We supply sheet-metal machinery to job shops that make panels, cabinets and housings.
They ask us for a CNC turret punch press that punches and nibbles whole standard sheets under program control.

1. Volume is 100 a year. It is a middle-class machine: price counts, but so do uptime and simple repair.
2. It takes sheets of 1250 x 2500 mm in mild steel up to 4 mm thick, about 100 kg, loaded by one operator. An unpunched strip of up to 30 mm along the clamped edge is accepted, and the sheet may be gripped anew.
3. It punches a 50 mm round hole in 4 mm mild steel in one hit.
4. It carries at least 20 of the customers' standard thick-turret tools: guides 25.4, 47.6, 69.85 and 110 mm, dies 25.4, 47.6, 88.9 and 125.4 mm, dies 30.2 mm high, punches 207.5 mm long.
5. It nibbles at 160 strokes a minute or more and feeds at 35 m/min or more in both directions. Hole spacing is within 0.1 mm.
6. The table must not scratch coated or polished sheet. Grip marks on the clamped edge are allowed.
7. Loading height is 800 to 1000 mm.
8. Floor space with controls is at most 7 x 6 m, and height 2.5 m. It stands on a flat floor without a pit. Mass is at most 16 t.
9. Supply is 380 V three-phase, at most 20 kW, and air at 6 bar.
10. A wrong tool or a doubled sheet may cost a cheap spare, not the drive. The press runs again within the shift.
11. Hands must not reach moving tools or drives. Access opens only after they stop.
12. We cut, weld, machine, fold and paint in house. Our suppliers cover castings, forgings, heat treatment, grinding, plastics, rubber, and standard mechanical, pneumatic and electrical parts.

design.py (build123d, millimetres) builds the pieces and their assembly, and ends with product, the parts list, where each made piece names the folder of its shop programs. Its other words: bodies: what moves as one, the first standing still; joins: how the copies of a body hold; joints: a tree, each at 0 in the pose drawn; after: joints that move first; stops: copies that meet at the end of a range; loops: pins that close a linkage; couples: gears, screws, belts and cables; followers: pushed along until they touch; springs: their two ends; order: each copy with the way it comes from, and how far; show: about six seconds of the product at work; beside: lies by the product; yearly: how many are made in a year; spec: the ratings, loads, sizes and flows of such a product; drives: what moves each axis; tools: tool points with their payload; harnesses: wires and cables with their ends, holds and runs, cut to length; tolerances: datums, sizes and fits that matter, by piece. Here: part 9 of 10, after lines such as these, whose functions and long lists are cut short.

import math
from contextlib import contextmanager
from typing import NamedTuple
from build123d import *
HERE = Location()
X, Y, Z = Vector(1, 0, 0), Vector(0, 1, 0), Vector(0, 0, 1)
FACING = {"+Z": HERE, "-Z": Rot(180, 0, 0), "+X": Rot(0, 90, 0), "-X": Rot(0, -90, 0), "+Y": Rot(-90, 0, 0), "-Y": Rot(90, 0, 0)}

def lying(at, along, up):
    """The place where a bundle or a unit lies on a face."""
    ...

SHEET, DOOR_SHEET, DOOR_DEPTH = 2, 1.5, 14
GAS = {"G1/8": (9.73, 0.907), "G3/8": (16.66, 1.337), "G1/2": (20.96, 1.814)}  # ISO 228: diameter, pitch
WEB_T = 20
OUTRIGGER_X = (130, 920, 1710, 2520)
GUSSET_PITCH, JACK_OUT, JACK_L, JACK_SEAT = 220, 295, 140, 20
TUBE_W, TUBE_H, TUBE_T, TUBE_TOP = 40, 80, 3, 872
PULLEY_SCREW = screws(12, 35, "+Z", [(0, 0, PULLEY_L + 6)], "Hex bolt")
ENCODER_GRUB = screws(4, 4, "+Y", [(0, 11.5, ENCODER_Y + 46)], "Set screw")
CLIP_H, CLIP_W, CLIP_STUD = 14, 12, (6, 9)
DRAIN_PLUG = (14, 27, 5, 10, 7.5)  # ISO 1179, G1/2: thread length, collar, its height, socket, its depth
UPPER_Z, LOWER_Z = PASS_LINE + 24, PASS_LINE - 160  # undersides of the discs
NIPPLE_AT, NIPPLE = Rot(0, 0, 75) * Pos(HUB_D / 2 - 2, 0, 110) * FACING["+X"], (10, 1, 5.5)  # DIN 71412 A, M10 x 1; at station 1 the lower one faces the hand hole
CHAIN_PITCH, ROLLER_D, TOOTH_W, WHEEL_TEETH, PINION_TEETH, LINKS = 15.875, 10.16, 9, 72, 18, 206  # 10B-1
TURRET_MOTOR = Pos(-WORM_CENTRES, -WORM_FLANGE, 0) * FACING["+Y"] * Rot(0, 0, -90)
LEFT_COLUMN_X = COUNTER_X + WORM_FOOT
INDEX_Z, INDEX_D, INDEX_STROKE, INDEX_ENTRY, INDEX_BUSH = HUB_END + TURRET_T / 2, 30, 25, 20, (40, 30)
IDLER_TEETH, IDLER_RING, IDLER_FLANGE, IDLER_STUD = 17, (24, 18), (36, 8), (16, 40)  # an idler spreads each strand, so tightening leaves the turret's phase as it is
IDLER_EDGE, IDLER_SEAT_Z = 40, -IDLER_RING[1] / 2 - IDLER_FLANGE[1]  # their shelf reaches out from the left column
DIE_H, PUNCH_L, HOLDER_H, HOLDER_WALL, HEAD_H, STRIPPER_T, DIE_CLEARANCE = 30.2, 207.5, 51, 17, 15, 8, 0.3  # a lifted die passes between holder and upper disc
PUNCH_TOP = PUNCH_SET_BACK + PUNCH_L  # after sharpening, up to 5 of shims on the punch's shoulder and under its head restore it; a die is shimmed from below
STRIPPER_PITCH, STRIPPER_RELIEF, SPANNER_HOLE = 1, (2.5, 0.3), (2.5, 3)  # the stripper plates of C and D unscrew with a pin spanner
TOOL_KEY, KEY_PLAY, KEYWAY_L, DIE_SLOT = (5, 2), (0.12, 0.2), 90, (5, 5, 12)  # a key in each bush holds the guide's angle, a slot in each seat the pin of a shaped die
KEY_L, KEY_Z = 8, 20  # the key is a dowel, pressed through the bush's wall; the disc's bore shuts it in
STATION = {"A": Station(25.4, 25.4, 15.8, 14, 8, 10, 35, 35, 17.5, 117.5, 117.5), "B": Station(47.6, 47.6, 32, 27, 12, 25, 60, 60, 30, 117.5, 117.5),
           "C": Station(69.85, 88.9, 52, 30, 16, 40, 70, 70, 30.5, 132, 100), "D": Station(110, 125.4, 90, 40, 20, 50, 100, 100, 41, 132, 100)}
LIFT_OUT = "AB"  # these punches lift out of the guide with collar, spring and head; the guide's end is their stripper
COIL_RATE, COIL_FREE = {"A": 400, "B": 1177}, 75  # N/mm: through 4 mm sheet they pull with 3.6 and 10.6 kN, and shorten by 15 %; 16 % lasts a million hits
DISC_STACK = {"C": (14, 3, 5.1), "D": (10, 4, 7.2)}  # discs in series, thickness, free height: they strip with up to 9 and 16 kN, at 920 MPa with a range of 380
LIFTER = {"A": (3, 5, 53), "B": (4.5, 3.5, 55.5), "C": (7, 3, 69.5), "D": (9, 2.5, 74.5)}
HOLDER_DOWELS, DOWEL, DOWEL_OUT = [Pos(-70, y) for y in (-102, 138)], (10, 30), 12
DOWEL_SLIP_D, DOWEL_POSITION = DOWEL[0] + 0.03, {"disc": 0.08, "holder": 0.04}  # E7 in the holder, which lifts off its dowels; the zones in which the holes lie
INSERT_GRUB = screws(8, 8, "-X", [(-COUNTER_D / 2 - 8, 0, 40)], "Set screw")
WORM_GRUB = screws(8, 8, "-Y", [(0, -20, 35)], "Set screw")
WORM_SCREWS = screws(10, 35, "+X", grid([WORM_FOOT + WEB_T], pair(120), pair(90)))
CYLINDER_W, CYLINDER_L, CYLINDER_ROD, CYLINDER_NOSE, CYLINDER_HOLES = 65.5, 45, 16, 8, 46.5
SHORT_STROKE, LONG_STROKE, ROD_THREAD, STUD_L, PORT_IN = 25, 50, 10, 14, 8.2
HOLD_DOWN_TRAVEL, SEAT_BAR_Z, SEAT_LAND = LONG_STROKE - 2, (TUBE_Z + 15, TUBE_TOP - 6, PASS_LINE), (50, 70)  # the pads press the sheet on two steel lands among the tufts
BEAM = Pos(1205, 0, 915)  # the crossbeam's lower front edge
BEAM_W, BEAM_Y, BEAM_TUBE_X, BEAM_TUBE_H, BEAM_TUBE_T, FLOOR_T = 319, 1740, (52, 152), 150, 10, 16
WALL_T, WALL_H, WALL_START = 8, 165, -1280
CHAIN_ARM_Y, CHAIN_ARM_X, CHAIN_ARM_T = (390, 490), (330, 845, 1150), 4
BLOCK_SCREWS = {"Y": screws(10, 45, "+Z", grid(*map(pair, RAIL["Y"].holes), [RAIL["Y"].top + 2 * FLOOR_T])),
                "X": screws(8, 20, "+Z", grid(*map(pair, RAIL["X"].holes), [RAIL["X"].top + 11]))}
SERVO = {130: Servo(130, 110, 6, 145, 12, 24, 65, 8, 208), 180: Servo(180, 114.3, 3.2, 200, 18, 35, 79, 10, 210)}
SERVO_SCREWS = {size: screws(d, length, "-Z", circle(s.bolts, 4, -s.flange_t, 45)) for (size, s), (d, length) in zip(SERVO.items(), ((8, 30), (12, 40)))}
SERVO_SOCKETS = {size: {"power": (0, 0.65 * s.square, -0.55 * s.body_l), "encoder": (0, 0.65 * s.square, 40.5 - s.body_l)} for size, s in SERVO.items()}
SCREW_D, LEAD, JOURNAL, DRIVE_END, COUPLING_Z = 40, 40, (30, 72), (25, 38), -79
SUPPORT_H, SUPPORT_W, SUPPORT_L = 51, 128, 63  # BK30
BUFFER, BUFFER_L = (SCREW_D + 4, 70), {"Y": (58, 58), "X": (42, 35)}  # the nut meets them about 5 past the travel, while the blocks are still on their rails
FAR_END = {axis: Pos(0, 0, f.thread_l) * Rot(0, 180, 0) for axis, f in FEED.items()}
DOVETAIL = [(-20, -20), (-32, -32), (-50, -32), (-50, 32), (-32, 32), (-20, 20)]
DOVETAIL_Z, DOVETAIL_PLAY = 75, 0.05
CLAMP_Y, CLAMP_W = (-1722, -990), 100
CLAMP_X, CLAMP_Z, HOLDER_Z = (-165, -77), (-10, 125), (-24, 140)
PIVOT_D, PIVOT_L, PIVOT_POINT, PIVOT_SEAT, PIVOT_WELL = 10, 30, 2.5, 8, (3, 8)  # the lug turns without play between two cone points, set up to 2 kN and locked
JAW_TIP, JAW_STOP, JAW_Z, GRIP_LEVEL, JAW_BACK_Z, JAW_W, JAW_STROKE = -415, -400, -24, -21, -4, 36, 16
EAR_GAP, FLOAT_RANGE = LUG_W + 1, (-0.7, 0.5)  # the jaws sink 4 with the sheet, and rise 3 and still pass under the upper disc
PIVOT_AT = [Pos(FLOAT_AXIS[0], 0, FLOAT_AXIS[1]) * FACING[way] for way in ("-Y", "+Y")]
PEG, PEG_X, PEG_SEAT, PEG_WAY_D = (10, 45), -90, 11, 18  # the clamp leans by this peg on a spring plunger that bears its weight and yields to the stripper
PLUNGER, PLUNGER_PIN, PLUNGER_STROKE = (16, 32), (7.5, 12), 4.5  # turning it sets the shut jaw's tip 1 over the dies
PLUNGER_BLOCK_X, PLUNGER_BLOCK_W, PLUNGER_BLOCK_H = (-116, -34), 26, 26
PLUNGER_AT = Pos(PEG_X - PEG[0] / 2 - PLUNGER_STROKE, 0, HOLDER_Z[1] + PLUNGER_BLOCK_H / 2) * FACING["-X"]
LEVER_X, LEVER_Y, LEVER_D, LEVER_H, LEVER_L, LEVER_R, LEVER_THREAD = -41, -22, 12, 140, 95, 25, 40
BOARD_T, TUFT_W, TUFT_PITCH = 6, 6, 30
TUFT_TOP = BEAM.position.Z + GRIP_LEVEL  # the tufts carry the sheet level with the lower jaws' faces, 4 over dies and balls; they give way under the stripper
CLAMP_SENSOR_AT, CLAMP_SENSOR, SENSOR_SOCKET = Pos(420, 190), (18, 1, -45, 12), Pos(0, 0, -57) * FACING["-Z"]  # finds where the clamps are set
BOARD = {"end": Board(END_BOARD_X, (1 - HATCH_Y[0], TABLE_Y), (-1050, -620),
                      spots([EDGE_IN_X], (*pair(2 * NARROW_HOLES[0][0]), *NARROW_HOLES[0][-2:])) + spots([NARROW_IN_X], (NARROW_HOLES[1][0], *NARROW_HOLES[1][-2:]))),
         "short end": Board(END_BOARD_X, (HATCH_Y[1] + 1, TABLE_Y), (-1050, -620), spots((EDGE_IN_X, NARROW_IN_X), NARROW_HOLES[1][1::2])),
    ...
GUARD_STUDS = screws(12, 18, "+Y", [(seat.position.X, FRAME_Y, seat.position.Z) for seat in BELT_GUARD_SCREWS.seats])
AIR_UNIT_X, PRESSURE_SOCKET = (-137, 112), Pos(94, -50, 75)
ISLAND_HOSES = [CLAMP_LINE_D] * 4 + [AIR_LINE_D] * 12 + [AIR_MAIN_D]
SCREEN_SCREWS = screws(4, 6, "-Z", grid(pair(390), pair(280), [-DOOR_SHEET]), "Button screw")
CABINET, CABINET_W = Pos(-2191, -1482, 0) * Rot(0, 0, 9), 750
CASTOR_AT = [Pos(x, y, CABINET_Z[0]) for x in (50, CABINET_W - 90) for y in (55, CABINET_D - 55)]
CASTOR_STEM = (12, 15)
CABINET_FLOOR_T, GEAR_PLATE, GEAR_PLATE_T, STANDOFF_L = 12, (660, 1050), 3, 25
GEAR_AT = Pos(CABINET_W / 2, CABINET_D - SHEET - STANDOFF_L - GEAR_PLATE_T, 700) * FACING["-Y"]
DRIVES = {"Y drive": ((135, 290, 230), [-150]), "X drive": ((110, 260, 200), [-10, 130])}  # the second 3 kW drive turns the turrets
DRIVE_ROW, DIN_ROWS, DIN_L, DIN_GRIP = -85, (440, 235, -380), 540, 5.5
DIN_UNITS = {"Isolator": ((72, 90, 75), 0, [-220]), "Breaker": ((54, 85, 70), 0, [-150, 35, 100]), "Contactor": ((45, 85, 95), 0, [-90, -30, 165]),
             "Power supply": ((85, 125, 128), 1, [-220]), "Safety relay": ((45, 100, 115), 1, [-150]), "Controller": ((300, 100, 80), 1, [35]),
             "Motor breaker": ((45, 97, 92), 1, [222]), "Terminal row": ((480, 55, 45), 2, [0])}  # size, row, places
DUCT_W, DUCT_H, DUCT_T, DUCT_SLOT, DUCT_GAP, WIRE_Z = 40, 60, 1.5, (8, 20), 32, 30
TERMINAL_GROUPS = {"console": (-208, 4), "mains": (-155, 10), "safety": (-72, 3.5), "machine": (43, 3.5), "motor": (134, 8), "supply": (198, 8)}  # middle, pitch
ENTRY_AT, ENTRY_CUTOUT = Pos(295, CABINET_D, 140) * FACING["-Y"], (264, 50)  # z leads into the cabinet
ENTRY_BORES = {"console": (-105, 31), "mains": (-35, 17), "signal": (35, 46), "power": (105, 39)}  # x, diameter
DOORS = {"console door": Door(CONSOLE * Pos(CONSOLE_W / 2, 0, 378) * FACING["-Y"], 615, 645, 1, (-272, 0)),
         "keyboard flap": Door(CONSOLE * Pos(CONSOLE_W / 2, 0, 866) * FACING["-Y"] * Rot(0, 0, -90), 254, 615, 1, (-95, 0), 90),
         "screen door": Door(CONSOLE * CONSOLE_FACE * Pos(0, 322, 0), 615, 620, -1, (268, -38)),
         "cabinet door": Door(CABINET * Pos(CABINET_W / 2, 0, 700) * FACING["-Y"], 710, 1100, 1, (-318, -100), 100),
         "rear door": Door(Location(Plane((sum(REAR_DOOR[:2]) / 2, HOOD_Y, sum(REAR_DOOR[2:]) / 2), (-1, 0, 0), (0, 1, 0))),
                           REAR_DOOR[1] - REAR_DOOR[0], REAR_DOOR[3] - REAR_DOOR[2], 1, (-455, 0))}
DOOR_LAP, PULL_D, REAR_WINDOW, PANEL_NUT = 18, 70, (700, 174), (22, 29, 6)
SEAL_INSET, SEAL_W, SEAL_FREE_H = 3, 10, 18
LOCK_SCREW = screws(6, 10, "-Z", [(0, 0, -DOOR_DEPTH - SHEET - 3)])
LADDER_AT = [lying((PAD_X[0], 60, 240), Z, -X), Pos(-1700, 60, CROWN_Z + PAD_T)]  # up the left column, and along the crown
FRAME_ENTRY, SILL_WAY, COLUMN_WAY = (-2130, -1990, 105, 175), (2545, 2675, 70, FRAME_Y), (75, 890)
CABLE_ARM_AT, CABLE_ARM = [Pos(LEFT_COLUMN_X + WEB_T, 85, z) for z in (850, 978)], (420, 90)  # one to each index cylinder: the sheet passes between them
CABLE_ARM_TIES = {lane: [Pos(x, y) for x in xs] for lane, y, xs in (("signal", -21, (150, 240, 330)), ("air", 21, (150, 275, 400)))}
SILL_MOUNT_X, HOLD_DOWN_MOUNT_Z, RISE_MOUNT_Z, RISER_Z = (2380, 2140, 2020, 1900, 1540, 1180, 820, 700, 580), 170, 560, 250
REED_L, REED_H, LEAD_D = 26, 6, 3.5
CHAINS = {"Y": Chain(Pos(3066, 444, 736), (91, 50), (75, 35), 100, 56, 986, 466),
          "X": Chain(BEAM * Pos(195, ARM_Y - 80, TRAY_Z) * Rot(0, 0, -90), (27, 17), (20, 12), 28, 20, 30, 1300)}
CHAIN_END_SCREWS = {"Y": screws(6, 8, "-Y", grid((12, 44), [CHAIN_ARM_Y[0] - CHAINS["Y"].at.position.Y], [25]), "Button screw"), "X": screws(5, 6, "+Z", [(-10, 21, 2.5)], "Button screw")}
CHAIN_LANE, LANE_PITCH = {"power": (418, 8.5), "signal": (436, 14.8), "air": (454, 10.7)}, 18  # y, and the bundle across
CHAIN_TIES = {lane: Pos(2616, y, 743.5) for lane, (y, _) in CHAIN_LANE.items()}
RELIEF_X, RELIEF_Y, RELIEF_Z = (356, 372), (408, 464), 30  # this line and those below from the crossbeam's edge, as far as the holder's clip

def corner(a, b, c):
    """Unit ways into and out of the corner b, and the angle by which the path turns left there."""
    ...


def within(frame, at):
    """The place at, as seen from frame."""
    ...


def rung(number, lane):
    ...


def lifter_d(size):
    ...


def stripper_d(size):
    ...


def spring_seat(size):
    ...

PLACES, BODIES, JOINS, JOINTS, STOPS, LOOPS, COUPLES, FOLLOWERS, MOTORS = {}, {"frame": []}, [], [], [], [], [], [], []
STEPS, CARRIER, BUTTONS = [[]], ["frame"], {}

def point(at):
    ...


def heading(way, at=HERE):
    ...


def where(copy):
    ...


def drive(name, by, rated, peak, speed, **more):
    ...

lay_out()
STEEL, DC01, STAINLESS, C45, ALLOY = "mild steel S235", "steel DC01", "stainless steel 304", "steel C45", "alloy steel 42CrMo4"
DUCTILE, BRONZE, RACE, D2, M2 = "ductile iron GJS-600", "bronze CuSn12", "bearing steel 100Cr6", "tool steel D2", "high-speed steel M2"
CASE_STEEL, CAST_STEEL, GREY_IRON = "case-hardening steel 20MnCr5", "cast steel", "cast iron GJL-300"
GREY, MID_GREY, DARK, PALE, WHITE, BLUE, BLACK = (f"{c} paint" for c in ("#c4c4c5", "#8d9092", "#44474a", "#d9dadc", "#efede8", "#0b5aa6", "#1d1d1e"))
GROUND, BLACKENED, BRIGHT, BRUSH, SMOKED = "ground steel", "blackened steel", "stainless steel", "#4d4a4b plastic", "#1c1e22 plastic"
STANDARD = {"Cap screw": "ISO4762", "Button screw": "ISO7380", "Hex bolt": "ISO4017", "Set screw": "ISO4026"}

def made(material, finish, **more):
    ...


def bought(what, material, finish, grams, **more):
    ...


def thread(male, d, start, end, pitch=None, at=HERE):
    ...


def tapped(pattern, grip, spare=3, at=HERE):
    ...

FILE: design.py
def mate(copy, standard, at):
    return [copy, standard, point(at), heading(Z, at)]


def dowel_holes(which, datums, places, z):
    return {"datums": [point(at) for at in datums], "features": [{"at": point(at * Pos(0, 0, z)), "position": DOWEL_POSITION[which]} for at in places]}


def journal_threads(axis):
    return [thread(True, JOURNAL[0], -JOURNAL[1], 25 - JOURNAL[1], 1.5, at) for at in (HERE, FAR_END[axis])]


def brush_board(which, side):
    b = BOARD[which]
    w, length = (round(high - low) for low, high in (b.x, b.y))
    holes = [thread(False, CLAMP_SENSOR[0], 0, BOARD_T, CLAMP_SENSOR[1], CLAMP_SENSOR_AT)] * ((side, which) == ("rear", "centre"))
    return bought(f"brush board {w} x {length} cut to order, {side} {which}, nylon tufts {TUFT_TOP - TUBE_TOP - BOARD_T:g} high in aluminium", "aluminium", BRUSH, round(0.016 * w * length, -2), threads=holes)


def stripping_spring(size):
    s = STATION[size]
    if size in DISC_STACK:
        count, t, high = DISC_STACK[size]
        return f"stack of {count} disc springs {s.spring} x {s.spring_bore} x {t}, free length {count * high:.1f}"
    return f"flat-wire die compression spring {s.spring} x {s.spring_bore}, extra heavy, JIS B 5012, {COIL_RATE[size]} N/mm, free length {COIL_FREE}"


def tool_pieces(size):
    s, (wire, coils, free) = STATION[size], LIFTER[size]
    guide_thread, plate_thread = ([thread(male, stripper_d(size), 0, STRIPPER_T - spare, STRIPPER_PITCH)] for male, spare in ((False, STRIPPER_RELIEF[0]), (True, 0)))
    guide = ({f"Punch guide {size}": made(ALLOY, GROUND), f"Spring collar {size}": made(ALLOY, BLACKENED)} if size in LIFT_OUT else
             {f"Punch guide {size}": made(ALLOY, GROUND, threads=guide_thread), f"Stripper {size}": made(ALLOY, BLACKENED, threads=plate_thread)})
    return {f"Guide bush {size}": made(RACE, GROUND), **guide,
            f"Punch {size}": made(M2, GROUND, threads=[thread(True, s.thread, PUNCH_TOP - HEAD_H, PUNCH_TOP)]),
            f"Punch head {size}": made(ALLOY, BLACKENED, threads=[thread(False, s.thread, 0, HEAD_H)]),
            f"Die {size}": made(D2, GROUND),
            f"Stripping spring {size}": bought(stripping_spring(size), "spring steel", BLACKENED if size in DISC_STACK else "#5b3a24 paint", round(0.004 * (s.spring ** 2 - s.spring_bore ** 2) * (PUNCH_TOP - HEAD_H - spring_seat(size)))),
            f"Lifter spring {size}": bought(f"lifter compression spring, thick turret {size}, wire {wire}, {coils} active coils, ground ends, free length {free}", "spring steel", BLACKENED,
                                            round(0.0194 * (coils + 2) * (lifter_d(size) - wire) * wire ** 2))}


ROD_STUD, CLIP_THREAD = [thread(True, ROD_THREAD, -STUD_L, 0)], [thread(True, CLIP_STUD[0], -CLIP_STUD[1], 0)]
PIECES = {
    "Rear plate": made(STEEL, GREY, threads=tapped(GUARD_STUDS, 0)),
    "Front plate": made(STEEL, GREY),
    "Crown pad": made(STEEL, GREY),
    "Crown rib": made(STEEL, GREY),
    "Crown wall": made(STEEL, GREY),
    "Motor shelf": made(STEEL, GREY),
    "Cable pipe": made(STEEL, GREY),
    "Cable ladder": made(DC01, GREY),
    "Rear guard bar": made(STEEL, GREY),
    "Bed plate": made(STEEL, BLUE),
    "Sill plate": made(STEEL, BLUE),
    "Left column plate": made(STEEL, BLUE),
    "Outrigger": made(STEEL, BLUE),
    "Rail beam": made(STEEL, BLUE),
    "Foot gusset": made(STEEL, BLUE),
    "Chain shelf": made(STEEL, BLUE),
    "Cable arm": made(STEEL, BLUE),
    "Foot plate": made(STEEL, BLUE),
    "Bed rib": made(STEEL, BLUE),
    "Sill rib": made(STEEL, BLUE),
    "Right column plate": made(STEEL, GREY),
    "Soffit": made(STEEL, GREY),
    "Left roof": made(STEEL, GREY),
    "Right roof": made(STEEL, GREY),
    "Lifting bar": made(STEEL, GREY),
    "End plate": made(STEEL, BLUE),
    "Jack pad": made(C45, BLACKENED),
    "Upper end cover": made(DC01, GREY),
    "Upper cover strip": made(STEEL, GREY),
    "Lower end cover": made(DC01, GREY),
    "Lower cover strip": made(STEEL, GREY),
    "Left end cover": made(DC01, GREY),
    "Left cover strip": made(STEEL, GREY),
    "Crown lid": made(DC01, GREY),
    "Belt guard": made(DC01, GREY),
    "Belt guard face": made(DC01, GREY),
    "Motor cover lid": made(DC01, GREY),
    "Window cover": made(DC01, BLUE),
    "Hand hole cover": made(DC01, BLUE),
    "Slug chute": made(STAINLESS, BRIGHT),
    "Bin trough": made(STAINLESS, BRIGHT),
    "Bin end": made(STAINLESS, BRIGHT),
    "Apron": made(STAINLESS, BRIGHT),
    "Guard post": made(STEEL, GREY, threads=[thread(True, GUARD_STUDS.d, -GUARD_STUDS.length, 0)]),
    "Eccentric shaft": made(ALLOY, GROUND),
    "Ram": made(ALLOY, GROUND),
    "Wrist pin": made(CASE_STEEL, GROUND),
    "Connecting rod": made(CAST_STEEL, DARK),
    "Bearing sleeve": made(DUCTILE, DARK),
    "Ram guide": made(DUCTILE, DARK),
    "Flywheel": made("cast iron", DARK),
    "Motor pulley": made("cast iron", DARK),
    "Striker": made("tool steel S7", GROUND),
    "Striker retainer": made(C45, BLACKENED),
    "Shear plate": made("wear steel 450 HB", BLACKENED),
    "Shear ring": made(D2, GROUND),
    "Ram bush": made(BRONZE, "bronze"),
    "Big end bush": made(BRONZE, "bronze"),
    "Small end bush": made(BRONZE, "bronze"),
    "Disc pin": made(ALLOY, BLACKENED),
    "Clutch spacer": made(C45, BLACKENED),
    "Flywheel spacer": made(C45, BLACKENED),
    "Pulley washer": made(C45, BLACKENED),
    "Shaft cap": made(C45, BLACKENED),
    "Motor plate": made(STEEL, DARK),
    "Encoder plate": made(STEEL, DARK),
    "Main bearing outer": bought("spherical roller bearing 22220, 100 x 180 x 46, 425 kN", RACE, GROUND, 1800),
    "Main bearing inner": bought("spherical roller bearing 22220, 100 x 180 x 46, 425 kN", RACE, GROUND, 3100),
    "Flywheel bearing outer": bought("sealed ball bearing 6018-2RS, 90 x 140 x 24, clearance C4", RACE, GROUND, 720),
    "Flywheel bearing inner": bought("sealed ball bearing 6018-2RS, 90 x 140 x 24, clearance C4", RACE, GROUND, 440),

    "Shaft seal": bought("shaft seal 100 x 125 x 12", "rubber NBR", "black rubber", 70),
    "Ram wiper": bought("rod wiper 150 x 165 x 9, metal case", "rubber NBR", "black rubber", 60),
    "Oil fitting": bought("straight tube fitting G1/8, 4 mm tube, for oil, 30 bar", "brass", "nickel", 13, threads=[thread(True, GAS["G1/8"][0], -6, 0, GAS["G1/8"][1])]),
    "Drain plug": bought("screw plug G1/2 with captive NBR ring, hexagon socket 10", STEEL, "zinc steel", 52, threads=[thread(True, GAS["G1/2"][0], -DRAIN_PLUG[0], 0, GAS["G1/2"][1])]),
    "Oil riser": bought("long elbow tube fitting G1/8, 187 high, 4 mm tube, for oil, 30 bar", "brass", "nickel", 180, threads=[thread(True, GAS["G1/8"][0], -6, 0, GAS["G1/8"][1])]),
    "Oil distributor": bought("piston oil distributor, 4 outlets of 0.16 cm3, 15 bar", "aluminium and brass", "brass", 260),
    "Hose clip": bought("tube clip for 8 mm, with M6 stud", "PA6 and steel", "black plastic", 7, threads=CLIP_THREAD),
    "Line clip": bought("tube clip for 4 mm, with M6 stud", "PA6 and steel", "black plastic", 7, threads=CLIP_THREAD),
    "Clutch body": bought("pneumatic clutch and spring brake unit, 5000 N m, 6 bar, bore 95 with two O-rings and a seat for a locking assembly", "cast iron", DARK, 52000),
    "Clutch disc": bought("pneumatic clutch and spring brake unit, 5000 N m, 6 bar, bore 95 with two O-rings and a seat for a locking assembly", "steel", BLACKENED, 8000),
    "Brake disc": bought("pneumatic clutch and spring brake unit, 5000 N m, 6 bar, bore 95 with two O-rings and a seat for a locking assembly", "steel", BLACKENED, 8000),
    "Union housing": bought("rotary air union G1/2, 10 bar", "brass", "brass", 560),
    "Union rotor": bought("rotary air union G1/2, 10 bar", "steel", GROUND, 190, threads=[thread(True, GAS["G1/2"][0], -14, 0, GAS["G1/2"][1])]),
    "Main motor": bought("IEC foot motor 132M B3, 5.5 kW, 960 rpm, 380 V", "cast iron", BLUE, 61700),
    "Main motor shaft": bought("IEC foot motor 132M B3, 5.5 kW, 960 rpm, 380 V", C45, GROUND, 4300, threads=tapped(PULLEY_SCREW, 6)),
    "V belt": bought("banded V-belt, three ribs B 17 x 11, inside length 3350", "rubber", "black rubber", 2400),
    "Encoder": bought("hollow shaft encoder 58, bore 15, 24 V", "aluminium", BLACK, 260),
    "Encoder hub": bought("hollow shaft encoder 58, bore 15, 24 V", "steel", GROUND, 100, threads=tapped(ENCODER_GRUB, 0, 0)),
    "Upper disc": made(C45, GROUND),
    "Lower disc": made(C45, GROUND),
    "Turret hub": made(DUCTILE, BLACK),
    "Index bracket": made(DUCTILE, BLACK),
    "Turret post": made(CAST_STEEL, BLACKENED),
    "Turret cap": made(C45, BLACKENED),
    "Anvil": made(DUCTILE, BLACK),
    "Turret sprocket": made(C45, BLACKENED),
    "Drive sprocket": made(C45, BLACKENED),
    "Countershaft": made(C45, BLACKENED),
    "Index bush": made(RACE, GROUND),
    "Index pin": made(CASE_STEEL, GROUND, threads=ROD_STUD),
    "Idler bar": made(STEEL, GREY),
    "Idler sprocket": bought("idler sprocket 10B-1, 17 teeth, on a sealed ball bearing with stud M16", "steel", "zinc steel", 340),
    "Idler stud": bought("idler sprocket 10B-1, 17 teeth, on a sealed ball bearing with stud M16", "steel", "zinc steel", 190,
                         threads=[thread(True, IDLER_STUD[0], IDLER_SEAT_Z - IDLER_STUD[1], IDLER_SEAT_Z - WEB_T / 2)]),
    "Grease nipple": bought("straight cone-head lubricating nipple, M10x1", "zinc steel", "zinc steel", 6, threads=[thread(True, NIPPLE[0], -NIPPLE[2], 0, NIPPLE[1])]),
    "Turret bearing cup": bought("taper roller bearing 30220, 100 x 180 x 37", RACE, GROUND, 1204),
    "Turret bearing cone": bought("taper roller bearing 30220, 100 x 180 x 37", RACE, GROUND, 2446),
    "Roller chain": bought(f"roller chain 10B-1, simplex, self-lubricating sintered bushes, {LINKS} pitches", "steel", BLACKENED, 3110),  # no oil drips on the sheet
    "Countershaft key": bought("parallel key DIN 6885 A 10 x 8 x 32", C45, GROUND, 19),
    "Worm key": bought("parallel key DIN 6885 A 10 x 8 x 80", C45, GROUND, 49),
    "Locking assembly": bought("keyless locking assembly 95 x 135 x 28, slit clamp rings, 18 screws M10, 7800 N m", "steel", GROUND, 1600),
    "Flange bearing": bought("four-bolt flange bearing for a 35 shaft, 117 square, grub screw lock", "cast iron", DARK, 1200),
    "Flange bearing insert": bought("four-bolt flange bearing for a 35 shaft, 117 square, grub screw lock", RACE, GROUND, 380, threads=tapped(INSERT_GRUB, 0, 0)),
    "Worm box": bought("worm gearbox 075, ratio 20, bore 35, servo 130 input", "aluminium", GREY, 5200, threads=tapped(WORM_SCREWS, WEB_T) + tapped(SERVO_SCREWS[130], SERVO[130].flange_t, 1.5, TURRET_MOTOR)),
    "Worm wheel": bought("worm gearbox 075, ratio 20, bore 35, servo 130 input", "bronze", "bronze", 2500),
    "Worm": bought("worm gearbox 075, ratio 20, bore 35, servo 130 input", "steel", GROUND, 1300, threads=tapped(WORM_GRUB, 0, 0)),
    "Servo 130": bought("AC servo motor 130 flange, 3 kW, 2000 rpm", "aluminium and steel", BLACK, 9570),
    "Servo 130 shaft": bought("AC servo motor 130 flange, 3 kW, 2000 rpm", C45, GROUND, 1100),
    "Servo 180": bought("AC servo motor 180 flange, 4.4 kW, 1500 rpm", "aluminium and steel", BLACK, 15660),
    "Servo 180 shaft": bought("AC servo motor 180 flange, 4.4 kW, 1500 rpm", C45, GROUND, 2340),
    "Short cylinder": bought("ISO 21287 air cylinder with magnet piston and push-in fittings, bore 50, stroke 25, inside thread M10", "aluminium", "aluminium", 593),
    "Short cylinder rod": bought("ISO 21287 air cylinder with magnet piston and push-in fittings, bore 50, stroke 25, inside thread M10", "steel", GROUND, 94, threads=[thread(False, 10, 0, -16, at=Pos(0, 0, CYLINDER_L + SHORT_STROKE + CYLINDER_NOSE))]),
    "Long cylinder": bought("ISO 21287 air cylinder with magnet piston and push-in fittings, bore 50, stroke 50, inside thread M10", "aluminium", "aluminium", 740),
    "Long cylinder rod": bought("ISO 21287 air cylinder with magnet piston and push-in fittings, bore 50, stroke 50, inside thread M10", "steel", GROUND, 133, threads=[thread(False, 10, 0, -16, at=Pos(0, 0, CYLINDER_L + LONG_STROKE + CYLINDER_NOSE))]),
    "Reed switch": bought("clip-in reed switch for cylinder grooves, 24 V, 10 m lead", "PA6", "black plastic", 10),
    "Hold down bracket": made(DUCTILE, BLACK),
    "Hold down pad": made(C45, BLACKENED, threads=ROD_STUD),
    "Dowel": bought(f"hardened dowel pin {DOWEL[0]} m6 x {DOWEL[1]}, steel, ISO 8734", "hardened steel, 60 HRC", GROUND, 18.5),
    "Guide key": bought(f"hardened dowel pin {TOOL_KEY[0]} m6 x {KEY_L}, steel, ISO 8734", "hardened steel, 60 HRC", GROUND, 1.2),
    "Die holder C": made(ALLOY, BLACKENED),
    "Die holder D": made(ALLOY, BLACKENED),
    "Y rail": bought("profile rail and carriage 35, flanged, 1840 long, 49.5 kN", RACE, GROUND, 11600),
    "Y block": bought("profile rail and carriage 35, flanged, 1840 long, 49.5 kN", RACE, "grey steel", 1560, threads=tapped(BLOCK_SCREWS["Y"], 2 * FLOOR_T)),
    "X rail": bought("profile rail and carriage 30, standard, 3360 long, 38.7 kN", RACE, GROUND, 15000),
    "X block": bought("profile rail and carriage 30, standard, 3360 long, 38.7 kN", RACE, "grey steel", 880, threads=tapped(BLOCK_SCREWS["X"], 11)),
    "Y ball screw": bought("ball screw and nut 40 x 40, thread 1500 long, 39 kN", RACE, GROUND, 14500, threads=journal_threads("Y")),
    "Y ball nut": bought("ball screw and nut 40 x 40, thread 1500 long, 39 kN", RACE, "grey steel", 2314),
    "Screw roof": made(STAINLESS, BRIGHT),
    "Roof post": made(STEEL, BLACKENED),
    "Y oil distributor": bought("piston oil distributor with through port, 5 outlets of 0.06 cm3, 15 bar", "aluminium and brass", "brass", 150),
    "Y coupling": bought("bellows coupling with clamp hubs, 150 N m, 81 x 95, bores 25 and 35", "aluminium", "aluminium", 1100),
    "Y support riser": made(C45, BLACKENED),
    "Y motor bracket": made(GREY_IRON, DARK),
    "Y nut housing": made(C45, BLACKENED),
    "X ball screw": bought("ball screw and nut 40 x 40, thread 2680 long, 39 kN", RACE, GROUND, 25100, threads=journal_threads("X")),
    "X ball nut": bought("ball screw and nut 40 x 40, thread 2680 long, 39 kN", RACE, "grey steel", 2314),
    "X oil distributor": bought("piston oil distributor, 5 outlets of 0.06 cm3, 15 bar", "aluminium and brass", "brass", 140),
    "X coupling": bought("bellows coupling with clamp hubs, 60 N m, 66 x 83, bores 25 and 24", "aluminium", "aluminium", 562),
    "X support riser": made(C45, BLACKENED),
    "X motor bracket": made(GREY_IRON, DARK),
    "X nut housing": made(C45, BLACKENED),
    "Screw support": bought("fixed screw support BK30, block 128 x 89, axis 51 high", C45, BLACKENED, 2871),
    "Screw support inner": bought("fixed screw support BK30, block 128 x 89, axis 51 high", RACE, GROUND, 346),
    "Lock nut": bought("bearing lock nut M30x1.5", "steel", BLACKENED, 60, threads=[thread(False, JOURNAL[0], 0, JOURNAL[1] - SUPPORT_L, 1.5)]),
    **{f"Screw buffer {length}": bought(f"ring buffer {BUFFER[1]} x {BUFFER[0]}, cut {length} long", "rubber PU", "black rubber", round(2.8 * length)) for length in sum(BUFFER_L.values(), ())},
    "Beam floor": made(STEEL, BLUE),
    "Block pad": made(STEEL, BLUE),
    "Nut pad": made(STEEL, BLUE),
    "Beam tube": made(STEEL, BLUE),
    "Rail pad": made(STEEL, BLUE),
    "Beam wall": made(STEEL, BLUE),
    "Wing web": made(STEEL, BLUE),
    "Wing wall": made(STEEL, BLUE),
    "Wing lid": made(STEEL, BLUE),
    "Wing rib": made(STEEL, BLUE),
    "Vent panel": made(DC01, BLUE),
    "Button plate": made(DC01, BLUE),
    "Motor cover": made(DC01, BLUE),
    "Chain arm": made(STEEL, MID_GREY),
    "Chain tray": made("galvanised steel DX51D", "zinc steel"),
    "Front beam cover": made(DC01, PALE),
    "Front end cap": made(DC01, PALE),
    "Rear beam cover": made(DC01, PALE),
    "Rear end cap": made(DC01, PALE),
    "Slide": made(C45, BLACKENED),
    "Nut arm": made(STEEL, BLACKENED),
    "Chain driver": made(STEEL, BLACKENED),
    "Dovetail bar": made(C45, BLACKENED),
    "Clamp body": made(C45, BLACKENED),
    "Upper jaw": made(ALLOY, BLACKENED),
    "Lower jaw": made(ALLOY, BLACKENED),
    "Clamp holder": made(C45, BLACKENED, threads=[thread(False, LEVER_D, DOVETAIL_Z + DOVETAIL[3][1], HOLDER_Z[1], at=Pos(LEVER_X, LEVER_Y)),
                                                  *(thread(False, PIVOT_D, EAR_GAP / 2, CLAMP_W / 2, at=at) for at in PIVOT_AT)]),
    "Clamp lever": made(C45, BLACKENED, threads=[thread(True, LEVER_D, 0, LEVER_THREAD)]),
    "Rod eye": made(C45, BLACKENED, threads=ROD_STUD),
    "Eye pin": bought("heavy coiled spring pin ISO 8748 6 x 40", "steel", GROUND, 9),
    "Jaw pin": bought("hardened dowel pin 8 m6 x 60, steel, ISO 8734", "steel", GROUND, 24),
    "Pivot screw": bought(f"cone point set screw M{PIVOT_D} x {PIVOT_L}, 45H, ISO 4027", "hardened steel", BLACKENED, 14, threads=[thread(True, PIVOT_D, (PIVOT_D - PIVOT_POINT) / 2 - PIVOT_L, 0)]),
    "Float peg": bought(f"hardened dowel pin {PEG[0]} m6 x {PEG[1]}, steel, ISO 8734", "hardened steel, 60 HRC", GROUND, 28),
    "Plunger block": made(C45, BLACKENED, threads=[thread(False, PLUNGER[0], 0, PLUNGER_AT.position.X - PLUNGER_BLOCK_X[0], at=PLUNGER_AT)]),
    "Spring plunger": bought("spring plunger M16 x 32, flat pin, socket, heavy spring, 90 to 160 N", "steel", BLACKENED, 38, threads=[thread(True, PLUNGER[0], 0, PLUNGER[1])]),
    "Spring plunger pin": bought("spring plunger M16 x 32, flat pin, socket, heavy spring, 90 to 160 N", "hardened steel", GROUND, 4),
    "Drag chain": bought("drag chain 35 x 75 inside, R 100, travel 1280", "PA6-GF30", "black plastic", 2300),
    "Drag chain end": bought("end bracket for drag chain 35 x 75, side mounting", "steel", "zinc steel", 380, threads=tapped(CHAIN_END_SCREWS["Y"], CHAIN_ARM_T, 0)),
    "Hose chain": bought("drag chain 12 x 20 inside, R 28, travel 2500", "PA6-GF30", "black plastic", 250),
    "Hose chain end": bought("end bracket for drag chain 12 x 20", "PA6-GF30", "black plastic", 6),
    "Strain relief": bought("clip-in strain relief block 64 x 28 for three bundles", "PA6", "black plastic", 20),
    "Long bearer": made(STEEL, BLUE),
    "Short bearer": made(STEEL, BLUE),
    "Seat bar": made(STEEL, BLUE),
    "Inner tube": made(STEEL, BLUE),
    "Cross tube": made(STEEL, BLUE),
    "Narrow tube": made(STEEL, BLUE),
    "Edge tube": made(STEEL, BLUE),
    "Pin seat": made(STEEL, BLUE),
    "Leg": made(STEEL, BLUE),
    "Leg plate": made(STEEL, BLUE),
    "Outer tube": made(STEEL, BLUE),
    "Narrow cross tube": made(STEEL, BLUE),
    "Long rail": made(STEEL, BLUE),
    "End rail": made(STEEL, BLUE),
    "Middle rail": made(STEEL, BLUE),
    "Long edging": made(STAINLESS, BRIGHT),
    "End edging": made(STAINLESS, BRIGHT),
    "Narrow edging": made(STAINLESS, BRIGHT),
    "Side deck": made(STAINLESS, BRIGHT),
    "Rail deck": made(STAINLESS, BRIGHT),
    "Centre deck": made(STAINLESS, BRIGHT),
    "Front short end brush": brush_board("short end", "front"),
    "Front hatch brush": brush_board("hatch", "front"),
    "Front left brush": brush_board("left", "front"),
    "Front outer brush": brush_board("outer", "front"),
    "Front middle brush": brush_board("middle", "front"),
    "Front centre brush": brush_board("centre", "front"),
    "Rear end brush": brush_board("end", "rear"),
    "Rear left brush": brush_board("left", "rear"),
    "Rear outer brush": brush_board("outer", "rear"),
    "Rear middle brush": brush_board("middle", "rear"),
    "Rear centre brush": brush_board("centre", "rear"),
    "Turret brush": bought("round brush board 640, nylon tufts", "PP", BRUSH, 14000),
    "Ball transfer": bought("ball transfer unit 25, press-in", "steel", "chrome", 190),
    "Levelling foot": bought("levelling foot M20 x 100, base 96", "steel", BLACKENED, 1300, threads=[thread(True, 20, 44, 130)]),
    "Clamp sensor": bought("inductive sensor M18x1 with lock nut, range 12, 24 V, 15 m lead", "brass", "nickel", 60, threads=[thread(True, CLAMP_SENSOR[0], 0, CLAMP_SENSOR[3], CLAMP_SENSOR[1])]),
    "Pin plate": made(C45, BLACKENED),
    "Locating pin": made(ALLOY, GROUND, threads=ROD_STUD),
    "Nut M10": {"bought": "ISO4032 M10"},
    "Nut M16": {"bought": "ISO4032 M16"},
    "Flange bolt M10x30": bought("hex flange bolt M10 x 30, class 8.8, zinc plated, DIN 6921", "steel, class 8.8", "zinc steel", 33, threads=[thread(True, 10, -30, 0)]),
    "Washer M12": bought("large washer ISO7093 M12, 37 x 3, 300 HV", "steel", "zinc steel", 22),
    "Washer M16": {"bought": "ISO7089 M16"},
    "Head cover": made(DC01, MID_GREY),
    "Head cover cap": made(DC01, MID_GREY),
    "Hood": made(DC01, WHITE),
    "Hood left end": made(STEEL, WHITE),
    "Hood tube": made(STEEL, WHITE),
    "Switch pad": made(STEEL, WHITE),
    "Switch bracket": made(STEEL, WHITE),
    "Hood lug": made(STEEL, WHITE),
    "Door lug": made(STEEL, WHITE),
    "Hood right end": made(DC01, WHITE),
    "Hood grip": made(DC01, WHITE),
    "Hood bar": made(STEEL, WHITE),
    "Rear guard": made(DC01, WHITE),
    "Rear guard wall": made(DC01, WHITE),
    "Front pan": made(DC01, BLUE),
    "Rear pan": made(DC01, BLUE),
    "Hood rail": made(STEEL, WHITE),
    "Strut lug": made(STEEL, GREY),
    "Strut stud": made(STEEL, GREY),
    "Strut boss": made(STEEL, WHITE),
    "Small pane": made("PC", SMOKED),
    "Large pane": made("PC", SMOKED),
    "Rear pane": made("PC", SMOKED),
    "Rear door": made(DC01, WHITE),
    "Gas spring": bought("gas spring with eyes 8/18, stroke 150, length 385, 800 N", "steel", BLACK, 133),
    "Gas spring rod": bought("gas spring with eyes 8/18, stroke 150, length 385, 800 N", "steel", "chrome", 95),
    "Hinge pin half": bought("weld-on hinge 14 x 80", STEEL, GREY, 58),
    "Hinge socket half": bought("weld-on hinge 14 x 80", STEEL, GREY, 36),
    "Door switch": bought("guard-locking switch 40 x 190, 1300 N, locked by spring, released by 24 V, 2 NC", "PA6-GF30", "red plastic", 500),
    "Switch actuator": bought("straight tongue for the guard-locking switch 40 x 190", "stainless steel", BRIGHT, 22),
    "Oil pump": bought("lubrication pump 2 L tank, two outlets, level switch, 24 V, 15 bar", "aluminium and clear ABS", MID_GREY, 2500),
    "Air service unit": bought("air service unit G1/2, lockable dump valve, filter-regulator, pressure switch, lubricator, 3000 L/min", "aluminium, zinc and PC", MID_GREY, 1900,
                               threads=[thread(False, GAS["G1/2"][0], 0, -8, GAS["G1/2"][1], Pos(AIR_UNIT_X[0], -50) * FACING["-X"])]),
    "Valve island": bought("valve island, eight 5/2 solenoid valves with push-in outlets, two pressure switches and four sensor inputs, 24 V", "aluminium", "aluminium", 2200),
    "Clutch valve": bought("twin press safety valve G1/2, 24 V", "aluminium", "aluminium", 2200),
    "Console side": made(DC01, BLUE),
    "Cabinet side": made(DC01, BLUE),
    "Cabinet left side": made(DC01, BLUE),
    "Console front": made(DC01, BLUE),
    "Console back": made(DC01, BLUE),
    "Console floor": made(STEEL, BLUE),
    "Cabinet front": made(DC01, BLUE),
    "Cabinet back": made(DC01, BLUE),
    "Cabinet floor": made(STEEL, BLUE, threads=[thread(False, CASTOR_STEM[0], 0, CABINET_FLOOR_T, at=at) for at in CASTOR_AT]),
    "Flap stay": made(STEEL, GREY),
    "Cabinet panel": made(DC01, GREY),
    "Console door": made(DC01, GREY),
    "Keyboard flap": made(DC01, GREY),
    "Screen door": made(DC01, GREY),
    "Cabinet door": made(DC01, GREY),
    "Gear plate": made("galvanised steel DX51D", "zinc steel"),
    "Plate post": made(STEEL, BLUE),
    "Screen": bought("industrial panel computer 15 inch, 24 V 60 W", "aluminium and glass", "#3c3e41 plastic", 5500, threads=tapped(SCREEN_SCREWS, DOOR_SHEET)),
    "Keyboard": bought("industrial keyboard 380 x 140 with USB lead and adhesive feet", "ABS", "dark grey plastic", 650),
    "Grommet": bought("split clip-in bush for conduit 23, hole 40", "PA6", "black plastic", 10),
    "Port box": bought("clip-in service port with lid, USB", "ABS", "#c9cacc plastic", 150),
    "Flush pull": bought("clip-in flush pull 70", "zinc", "chrome", 110),
    "Black button": bought("industrial push button 22 mm, black, 24 V", "PA6", "black plastic", 37, threads=[thread(True, 22, -45, 0, 1)]),
    "Green button": bought("industrial push button 22 mm, green, 24 V", "PA6", "green plastic", 37, threads=[thread(True, 22, -45, 0, 1)]),
    "Red button": bought("industrial push button 22 mm, red, 24 V, 1 NC", "PA6", "red plastic", 37, threads=[thread(True, 22, -45, 0, 1)]),
    "White button": bought("industrial push button 22 mm, white, 24 V", "PA6", "white plastic", 37, threads=[thread(True, 22, -45, 0, 1)]),
    "Yellow button": bought("industrial push button 22 mm, yellow, 24 V", "PA6", "yellow plastic", 37, threads=[thread(True, 22, -45, 0, 1)]),
    "Stop button": bought("emergency stop button 22 mm, 40 mm head, twist release, 2 NC", "PA6", "red plastic", 60, threads=[thread(True, 22, -45, 0, 1)]),
    "Panel stop button": bought("one-piece mushroom emergency stop, 22 mm hole, head 30, turn to release, 2 NC", "PA6", "red plastic", 55, threads=[thread(True, 22, -45, 0, 1)]),
    "Panel nut": bought("panel nut M22x1", "zinc", "zinc steel", 8, threads=[thread(False, 22, 0, PANEL_NUT[2], 1)]),
    "Key lock housing": bought("quarter-turn lock 22 with key", "zinc", "chrome", 35, threads=[thread(True, 22, 1 - DOOR_DEPTH, 0, 1)]),
    "Handle lock housing": bought("quarter-turn lock 22 with handle", "zinc", "chrome", 35, threads=[thread(True, 22, 1 - DOOR_DEPTH, 0, 1)]),
    "Key lock": bought("quarter-turn lock 22 with key", "zinc", "chrome", 25, threads=tapped(LOCK_SCREW, 3)),
    "Handle lock": bought("quarter-turn lock 22 with handle", "zinc", BLACK, 140, threads=tapped(LOCK_SCREW, 3)),
    "Lock tongue": bought("lock tongue 28", "steel", "zinc steel", 16),
    "Castor": bought("braked castor, rubber 75 x 25, stem M12 x 15, 60 kg", "steel", "black rubber", 340, threads=[thread(True, CASTOR_STEM[0], 0, CASTOR_STEM[1])]),
    "Cable entry": bought("split clip-in cable entry 280 x 66 with four inserts", "PA6", "black plastic", 190),
    "Filter fan": bought("clip-in filter fan, cut-out 125, 24 V 5 W, 60 m3/h", "ABS", "light grey plastic", 480),
    "Y drive": bought("servo drive 5 kW, 400 V, 17 A, 135 x 290 x 230", "aluminium", "black plastic", 5500),
    "X drive": bought("servo drive 3 kW, 400 V, 11.9 A, 110 x 260 x 200", "aluminium", "black plastic", 4500),
    "Din rail": bought(f"DIN rail 35 x 7.5, {DIN_L} long", "steel", "zinc steel", 210),
    "Upper duct": bought("slotted wiring duct 40 x 60, self-adhesive, 540 long, upper row", "PVC", "grey plastic", 230),
    "Middle duct": bought("slotted wiring duct 40 x 60, self-adhesive, 540 long, middle row", "PVC", "grey plastic", 230),
    "Lower duct": bought("slotted wiring duct 40 x 60, self-adhesive, 540 long, lower row", "PVC", "grey plastic", 230),
    "Side duct": bought("slotted wiring duct 40 x 60, self-adhesive, 685 long", "PVC", "grey plastic", 290),
    "Isolator": bought("rail isolator 3-pole 63 A 400 V, worked from the side", "PA6 V0", "light grey plastic", 300),
    "Isolator handle": bought("clip-in padlock handle for a 22 hole, with 6 square shaft", "PA6 and steel", "red plastic", 120),
    "Breaker": bought("circuit breaker 3-pole 16 A 400 V", "PA6 V0", "light grey plastic", 360),
    "Motor breaker": bought("motor protection breaker 10 to 16 A, 400 V", "PA6 V0", "light grey plastic", 350),
    "Contactor": bought("contactor 3-pole 32 A 400 V, coil 24 V", "PA6 V0", "light grey plastic", 520),
    "Power supply": bought("rail power supply 24 V 20 A 480 W, three-phase", "PA6 V0", "light grey plastic", 1040),
    "Safety relay": bought("two-channel safety relay 24 V, 45 wide, two outputs at once and two after 1.5 s on a common feed, one delayed release contact", "PA6 V0", "light grey plastic", 300),
    "Controller": bought("three-axis motion controller with inputs and outputs, 24 V", "PA6 V0", "light grey plastic", 1100),
    "Terminal row": bought("row of rail terminals 1.5 to 16 mm2 with earth terminals, bridges and 4 A fuse terminals", "PA6 V0", "light grey plastic", 750),
    **{f"{name.capitalize()} seal": bought(f"self-adhesive foam gasket {SEAL_W} x {SEAL_FREE_H}, frame {door.w - 2 * SEAL_INSET} x {door.h - 2 * SEAL_INSET}", "foam", "black rubber", (door.w + door.h) // 25)
       for name, door in DOORS.items() if name != "rear door"},
    **{name: entry for size in STATION for name, entry in tool_pieces(size).items()},
    **{name: {"bought": name.replace(kind, standard)} for name in PLACES for kind, standard in STANDARD.items() if name.startswith(kind)},
}
PIECES[f"Hex bolt M36x{JACK_L}"]["finish"] = BLUE
TOOL_TOP = UPPER_Z + PUNCH_TOP
PUNCH_FORCE, CLUTCH_TORQUE = 300_000, 5_000_000  # N, and N mm drawn from the flywheel
JAWS_OPEN = {name: value for k in (1, 2) for name, value in ((f"clamp {k}", 0), (f"clamp {k} rod", JAW_STROKE))}
LOADING = JAWS_OPEN | {f"locating pin {k}": SHORT_STROKE for k in (1, 2)}
PADS_DOWN = {f"hold-down {k}": HOLD_DOWN_TRAVEL for k in (1, 2)}
PINS_OUT = {"upper index pin": -INDEX_STROKE, "lower index pin": -INDEX_STROKE}


# ---------------------------------------------------------------- wires, cables and hoses
# Supply: 380 V three-phase, 16 kW, 29 A, fused at 35 A in the building; 4 x 10 mm2 to the terminal row and the isolator Q0.
#   Q0 > Q1 16 A > G1, 24 V 20 A > fuse terminals of 4 A
#   Q0 > K1 > K2 > Q2 16 A > Y drive > Servo 180, 4.4 kW, by 4 x 2.5 screened
#                > Q3 16 A > X drive and turret drive > two Servo 130, 3 kW, by 4 x 1.5 screened
#                > K3 > Q4, set to 12.6 A > main motor, 5.5 kW, by 4 x 4
# 24 V: controller 1 A, safety relay and coils 1 A, drive logic 1.5 A, fan 0.2 A, screen 2.5 A, oil pump 1.5 A, clutch valve 2 x 0.5 A, island 8 x 0.1 A, guard locks 2 x 0.25 A.
# Four stop buttons (crossbeam, rear guard, console, cabinet) and the locks of hood and rear door lie in series in both channels of the safety relay.
#   At once it takes the supply from the outputs of clutch and island, so that the spring brake stops the crank, and makes the three drives brake.
#   After 1.5 s, when the turrets stand, it drops K1 and K2; only then can the controller release the guard locks.
#   A valve without current draws its pin or pad back, or keeps its jaw shut.
# Controller inputs: crank encoder, each index pin seated and withdrawn, clamp sensor, air pressure, oil level, all buttons but the stops and reset, and
#   through the island: each locating pin down, each pad up, each clamp under pressure. No axis starts without those that concern it.
# Its outputs: K3, oil pump, clutch valve, island, guard locks.
# One bus line runs from the controller through the three drives to the screen; each servo's absolute encoder goes to its drive.
# The keyboard's arrow keys jog the axes while they are held.
# Air, 6 bar: service unit > island > eight cylinders, and through the island's gallery > clutch valve > union > shaft > clutch.
# Oil, 15 bar: pump > crown distributor > ram bush, rod and both main bearings
#                   > Y chain > Y distributor > four blocks and nut, and on > X chain > X distributor > four blocks and nut.
HARNESSES, TERMINAL_NETS = [], {group: [] for group in TERMINAL_GROUPS}
SERVO_PLUGS = {"power": ("M23 6", 44, 14), "encoder": ("M17 8", 37, 10.5)}
PLUG_L = {"M12": 40, "D-sub": 34, "RJ45": 22, "USB-A": 24, "ferrule": 5, "ring": 13}
POWER_CORES = ["brown", "black", "grey", "green-yellow"]
SIGNAL_CORES = ["white", "brown", "green", "yellow", "grey", "pink", "blue", "red", "black", "violet",
                "grey-pink", "red-blue", "white-green", "brown-green", "white-yellow", "yellow-brown"]  # DIN 47100
PHASES, MOTOR_PINS, ENCODER_NETS = ("L1", "L2", "L3"), ("U", "V", "W", "PE"), ("5 V", "ground", "data +", "data -", "clock +", "clock -", "heat +", "heat -")
MAINS_WIRE, LINK_WIRE, BRANCH_WIRE, CONTROL_WIRE, BUTTON_WIRE = "16 mm2 black 600 V", "10 mm2 black 600 V", "4 mm2 black 600 V", "0.75 mm2 blue", "0.34 mm2 blue"
MAINS_AMPS, MOTOR_AMPS, SIGNAL_AMPS = 29, 12.6, 0.05
STOP_KEYS = ("feed hold", "motor off")  # a broken wire stops the machine
STOP_CHAIN, STOP_PINS = ("beam stop", "hood switch", "door switch", "rear stop", "console stop", "cabinet stop"), (11, 12, 21, 22)
ISLAND_SIGNALS = [f"{name} {k}" for name in ("pin down", "pad up", "jaw shut") for k in (1, 2)]
BUTTON_TAIL = Pos(0, 0, -45) * FACING["-Z"]
SERVO_AXES = {"Y": ("Y drive-1", "Servo 180-1", 180), "X": ("X drive-1", "Servo 130-2", 130), "turret": ("X drive-2", "Servo 130-1", 130)}
PLATE, LAST_OPEN_STEP = CABINET * GEAR_AT, "Guard post-4"
ENTRY_Y, CHAIN_RISE_X = within(GEAR_AT, ENTRY_AT).position.Y, 2546


def led(points, radius):
    """The length of a line that is led round corners, and points on it."""
    spans = [b - a for a, b in zip(points, points[1:])]
    turns = [0, *(math.radians(u.get_angle(v)) for u, v in zip(spans, spans[1:])), 0]
    room = [span.length / max(math.tan(a / 2) + math.tan(b / 2), 1e-6) for span, a, b in zip(spans, turns, turns[1:])]
    length, marks = sum(span.length for span in spans), points[:1]
    for k in range(1, len(spans)):
        u, v, r = spans[k - 1].normalized(), spans[k].normalized(), min(radius, room[k - 1], room[k])
        leg = r * math.tan(turns[k] / 2)
        length -= 2 * leg - r * turns[k]
        for mark in (points[k] - u * leg, points[k] + (v - u) * (r * math.tan(turns[k] / 4) / (2 * math.cos(turns[k] / 2))), points[k] + v * leg):
            if min((mark - marks[-1]).length, (mark - points[-1]).length) > 3:
                marks.append(mark)
    return round(length), [[round(v, 1) for v in mark] for mark in marks[1:]]

class Harness:
    """Ends, holds, runs and conductors of one harness. Corners, forks, ties and tapes are given in frame, an end or a clip in its piece's own coordinates."""

    def __init__(self, name, radius, frame=HERE, after=LAST_OPEN_STEP):
        self.radius, self.frame, self.spots = radius, frame, {}
        self.entry = {"name": name, "after": after, "ends": {}, "holds": {}, "runs": [], "wires": [], "cables": []}
        HARNESSES.append(self.entry)

    def end(self, name, copy, by, mouth, **more):
        """The line leaves along the z of mouth; the pins stand along its x."""
        at = (where(copy) if copy else self.frame) * mouth
        self.entry["ends"][name] = {**({"on": copy} if copy else {}), "by": by, "at": point(at), "along" if by == "strip" else "out": heading(Z, at), "row": heading(X, at), **more}
        self.spots[name] = (at * Pos(0, 0, PLUG_L.get(by.split()[0], 0))).position
        return name

    def hold(self, word, at, **how):
        name = f"{word} {len(self.entry['holds']) + 1}"
        self.entry["holds"][name], self.spots[name] = {**how, "at": point(at), "along": heading(X, at)}, at.position
        return name

    def fork(self, at, along, **more):
        return self.hold("fork", self.frame * Location(Plane(at, z_dir=along)) * FACING["-X"], **more)

    def tie(self, copy, at, across, **more):
        return self.hold("tie", self.frame * at * Pos(0, 0, across / 2), tie=copy, **more)

    def tape(self, copy, at, across, **more):
        return self.hold("mount", self.frame * at * Pos(0, 0, across / 2), by="tape", on=copy, **more)

    def clip(self, copy, at=Pos(0, 0, CLIP_H), **more):
        return self.hold("clip", where(copy) * at, by=copy, **more)

    def entry_bore(self, which):
        return self.clip("Cable entry-1", Pos(ENTRY_BORES[which][0], 0) * FACING["+X"])

    def column_ties(self, lane, *across):
        """Ties inside the upright ladder, from its lowest rung; 0 passes a rung by."""
        return [self.tie("Cable ladder-2", LADDER_AT[0] * rung(k, lane) * Pos(0, 0, -SHEET) * FACING["-Z"], d) for k, d in enumerate(across) if d]

    def crown_ties(self, lane, across, rungs=(0, 1, 4)):
        """The two rungs under the motor shelf only carry the bundle."""
        return [self.tie("Cable ladder-1", LADDER_AT[1] * rung(k, lane), across) for k in rungs]

    def along_arms(self, lane, across, *way, late=0, **more):
        """From way through the left column plate, then on the lower cable arm and under the upper one. Gives the fork, and the last tie on each.
        late: how many ties of an arm are closed with the rest of the harness; the others go on before the pans cover them."""
        y, z, ends = COLUMN_WAY[0] + CABLE_ARM_TIES[lane][0].position.Y, COLUMN_WAY[1], []
        fork = self.run(*way, (-1850, y, z), self.fork((LEFT_COLUMN_X, y, z), X), **more)
        for number, (arm, face) in enumerate(zip(CABLE_ARM_AT, (HERE, Pos(0, 0, -WALL_T) * FACING["-Z"])), 1):
            ties = [self.tie(f"Cable arm-{number}", arm * at * face, across, **({} if k < late else {"after": "Reed switch-4"})) for k, at in enumerate(CABLE_ARM_TIES[lane])]
            ends.append(self.run(fork, (LEFT_COLUMN_X + 45, y, z), tuple(self.spots[ties[0]] - X * 40), *ties, **more))
        return fork, ends

    def run(self, *way, radius=None, duct=None, **more):
        """way: ends, holds and the corners between them. Gives its last stop."""
        via, points = [way[0]], [self.spots[way[0]]]
        for item in way[1:]:
            if isinstance(item, str):
                length, marks = led([*points, self.spots[item]], radius or self.radius)
                via, points = [*via, length, *marks, item], [self.spots[item]]
            else:
                points.append((self.frame * Pos(*item)).position)
        self.entry["runs"].append({"via": via, **({"in": duct} if duct else {}), **more})
        return way[-1]

    def chain(self, axis, fixed, moving):
        low, high = (within(CHAINS[axis].at, Pos(self.spots[name])).position for name in (fixed, moving))
        radius, seen = (high.Z - low.Z) / 2, within(self.frame, CHAINS[axis].at)
        return self.run(fixed, *(tuple((seen * Pos(radius, at.Y, at.Z)).position) for at in (low, high)), moving, radius=radius, chain=True)

    def to_crossbeam(self, lane, *way, **more):
        """Along way up the right column, then out of the rear plate and through the Y chain. Goes on in the crossbeam's frame."""
        (x, _, z), (y, across) = way[-1], CHAIN_LANE[lane]
        fixed = self.tie("Drag chain-1", CHAIN_TIES[lane], across)
        rise = self.tape("Outrigger-8", lying((OUTRIGGER_X[-1] + WEB_T / 2, y, RISE_MOUNT_Z), Z, X), across)
        self.run(*way, (x, 310, z), (self.spots[rise].X, y, z), rise, (CHAIN_RISE_X, y, RISE_MOUNT_Z + 55), (CHAIN_RISE_X, y, self.spots[fixed].Z), fixed, radius=70, **more)
        self.frame = BEAM
        return self.chain("Y", fixed, self.clip("Strain relief-1", Pos(sum(RELIEF_X) / 2, y, RELIEF_Z)))

    def wire(self, net, size, amps, *pins):
        """Pins in a row are linked with twin ferrules."""
        self.entry["wires"] += [[net, a, b, size, amps] for a, b in zip(pins, pins[1:])]

    def cable(self, kind, d, start, end, cores=(), amps=SIGNAL_AMPS, colours=SIGNAL_CORES):
        """cores: net, and its pin at each end."""
        listed = {"cores": [[net, str(a), str(b), colour, amps * (net != "PE")] for (net, a, b), colour in zip(cores, colours)]} if cores else {}
        self.entry["cables"].append({"kind": kind, "d": d, "from": start, "to": end, **listed})

    def hose(self, d, start, end, stuff="PU"):
        self.cable(f"{stuff} hose {d}x{ {4: 2.5, 6: 4, 12: 8}[d]}", d, start, end)

    def terminals(self, name, copy, x, pitch, side):
        """Screw terminals at the gear plate's x, on the top (1) or the bottom (-1) of a unit."""
        kind, origin = copy.rsplit("-", 1)[0], within(PLATE, where(copy)).position
        high = DRIVES[kind][0][1] - 30 if kind in DRIVES else DIN_UNITS[kind][0][1]
        return self.end(name, copy, "ferrule", Pos(x - origin.X, side * high / 2, WIRE_Z - origin.Z) * FACING["+Y" if side > 0 else "-Y"], pitch=pitch)

    def field_side(self, group):
        return self.terminals(group, "Terminal row-1", *TERMINAL_GROUPS[group], -1)

    def field_cable(self, kind, d, group, end, nets, **more):
        """A cable from the next free terminals of a group; nets by the pins of its far end."""
        self.cable(kind, d, group, end, [(net, terminal(group, net), pin) for pin, net in nets.items()], **more)

    def servo_plug(self, axis, which, turned, **more):
        """An angled plug, turned by so many degrees from the way to the motor's shaft."""
        (_, motor, size), (by, high, long) = SERVO_AXES[axis], SERVO_PLUGS[which]
        mouth = lying(SERVO_SOCKETS[size][which], Z, Y) * Rot(0, 0, turned)
        name = self.end(f"{axis} motor", motor, by, mouth * Rot(0, 0, 90), exit=heading(X, where(motor) * mouth), **more)
        self.spots[name] = (where(motor) * mouth * Pos(long, 0, high)).position
        return name

    def drive_plugs(self, by, x, z, bore, **more):
        """Lines from the underside of each drive, joined and led to a bore of the cable entry."""
        trunk_x = within(PLATE, Pos(self.spots[bore])).position.X
        fork = self.fork((trunk_x, ENTRY_Y + 75, z), Y)
        for axis, (drive, _, _) in SERVO_AXES.items():
            plug = self.end(f"{axis} drive", drive, by, drive_socket(drive, x, z, -1), **more)
            at = within(PLATE, Pos(self.spots[plug])).position
            self.run(plug, (at.X, at.Y - 45, z), (trunk_x, ENTRY_Y + 120, z), fork)
        self.run(fork, (trunk_x, ENTRY_Y, z), bore)

    def buttons(self, panel, names, source, corner, lift):
        """A branch from source, round corner, to the back of each button of a panel."""
        for name, copy in zip(names, BUTTONS[panel], strict=True):
            behind = within(self.frame, where(copy) * BUTTON_TAIL * Pos(0, 0, lift)).position
            self.run(source, corner, tuple(behind), self.end(name, copy, "screw", BUTTON_TAIL, pitch=5), radius=lift, dressed=True)

    def cylinder(self, name, copy, d):
        """Both ports of a cylinder, each with its hose from the island."""
        length = CYLINDER_L + (LONG_STROKE if copy.startswith("Long") else SHORT_STROKE)
        return [self.from_island(d, self.end(f"{name} {way}", copy, "fitting", lying((0, -CYLINDER_W / 2, z), Z, -Y)))
                for way, z in (("out", PORT_IN), ("in", length - PORT_IN))]

    def reed(self, name, number):
        return self.end(name, f"Reed switch-{number}", "lead", Pos(0, REED_H / 2, -REED_L / 2) * FACING["-Z"], pitch=1.5)

    def island_reed(self, name):
        """A reed switch whose lead follows the hoses to the island's inputs."""
        k = ISLAND_SIGNALS.index(name)
        self.cable("2x0.25 cable", LEAD_D, "island inputs", self.reed(name, k + 5), [("+24 V", 2 * k + 1, 1), (name, 2 * k + 2, 2)])
        return name

    def from_island(self, d, end):
        """A hose from the island's next free outlet of its size."""
        taken = [cable["from"] for cable in self.entry["cables"]]
        self.hose(d, next(name for k, size in enumerate(ISLAND_HOSES, 1) if size == d and (name := f"island {k}") not in taken), end)
        return end

    def seen(self, name):
        """Where an end or a hold lies in frame."""
        return within(self.frame, Pos(self.spots[name])).position

    def gather(self, outlets, ahead, *way):
        """The lines of a row of outlets leave straight for so far, and meet at the end of way."""
        for name in outlets:
            self.run(name, tuple(within(self.frame, Pos(self.spots[name] + Vector(self.entry["ends"][name]["out"]) * ahead)).position), *way)
        return way[-1]


def terminal(group, net):
    TERMINAL_NETS[group].append(net)
    return len(TERMINAL_NETS[group])


def first_terminal(group, net):
    return f"{group}.{TERMINAL_NETS[group].index(net) + 1}"
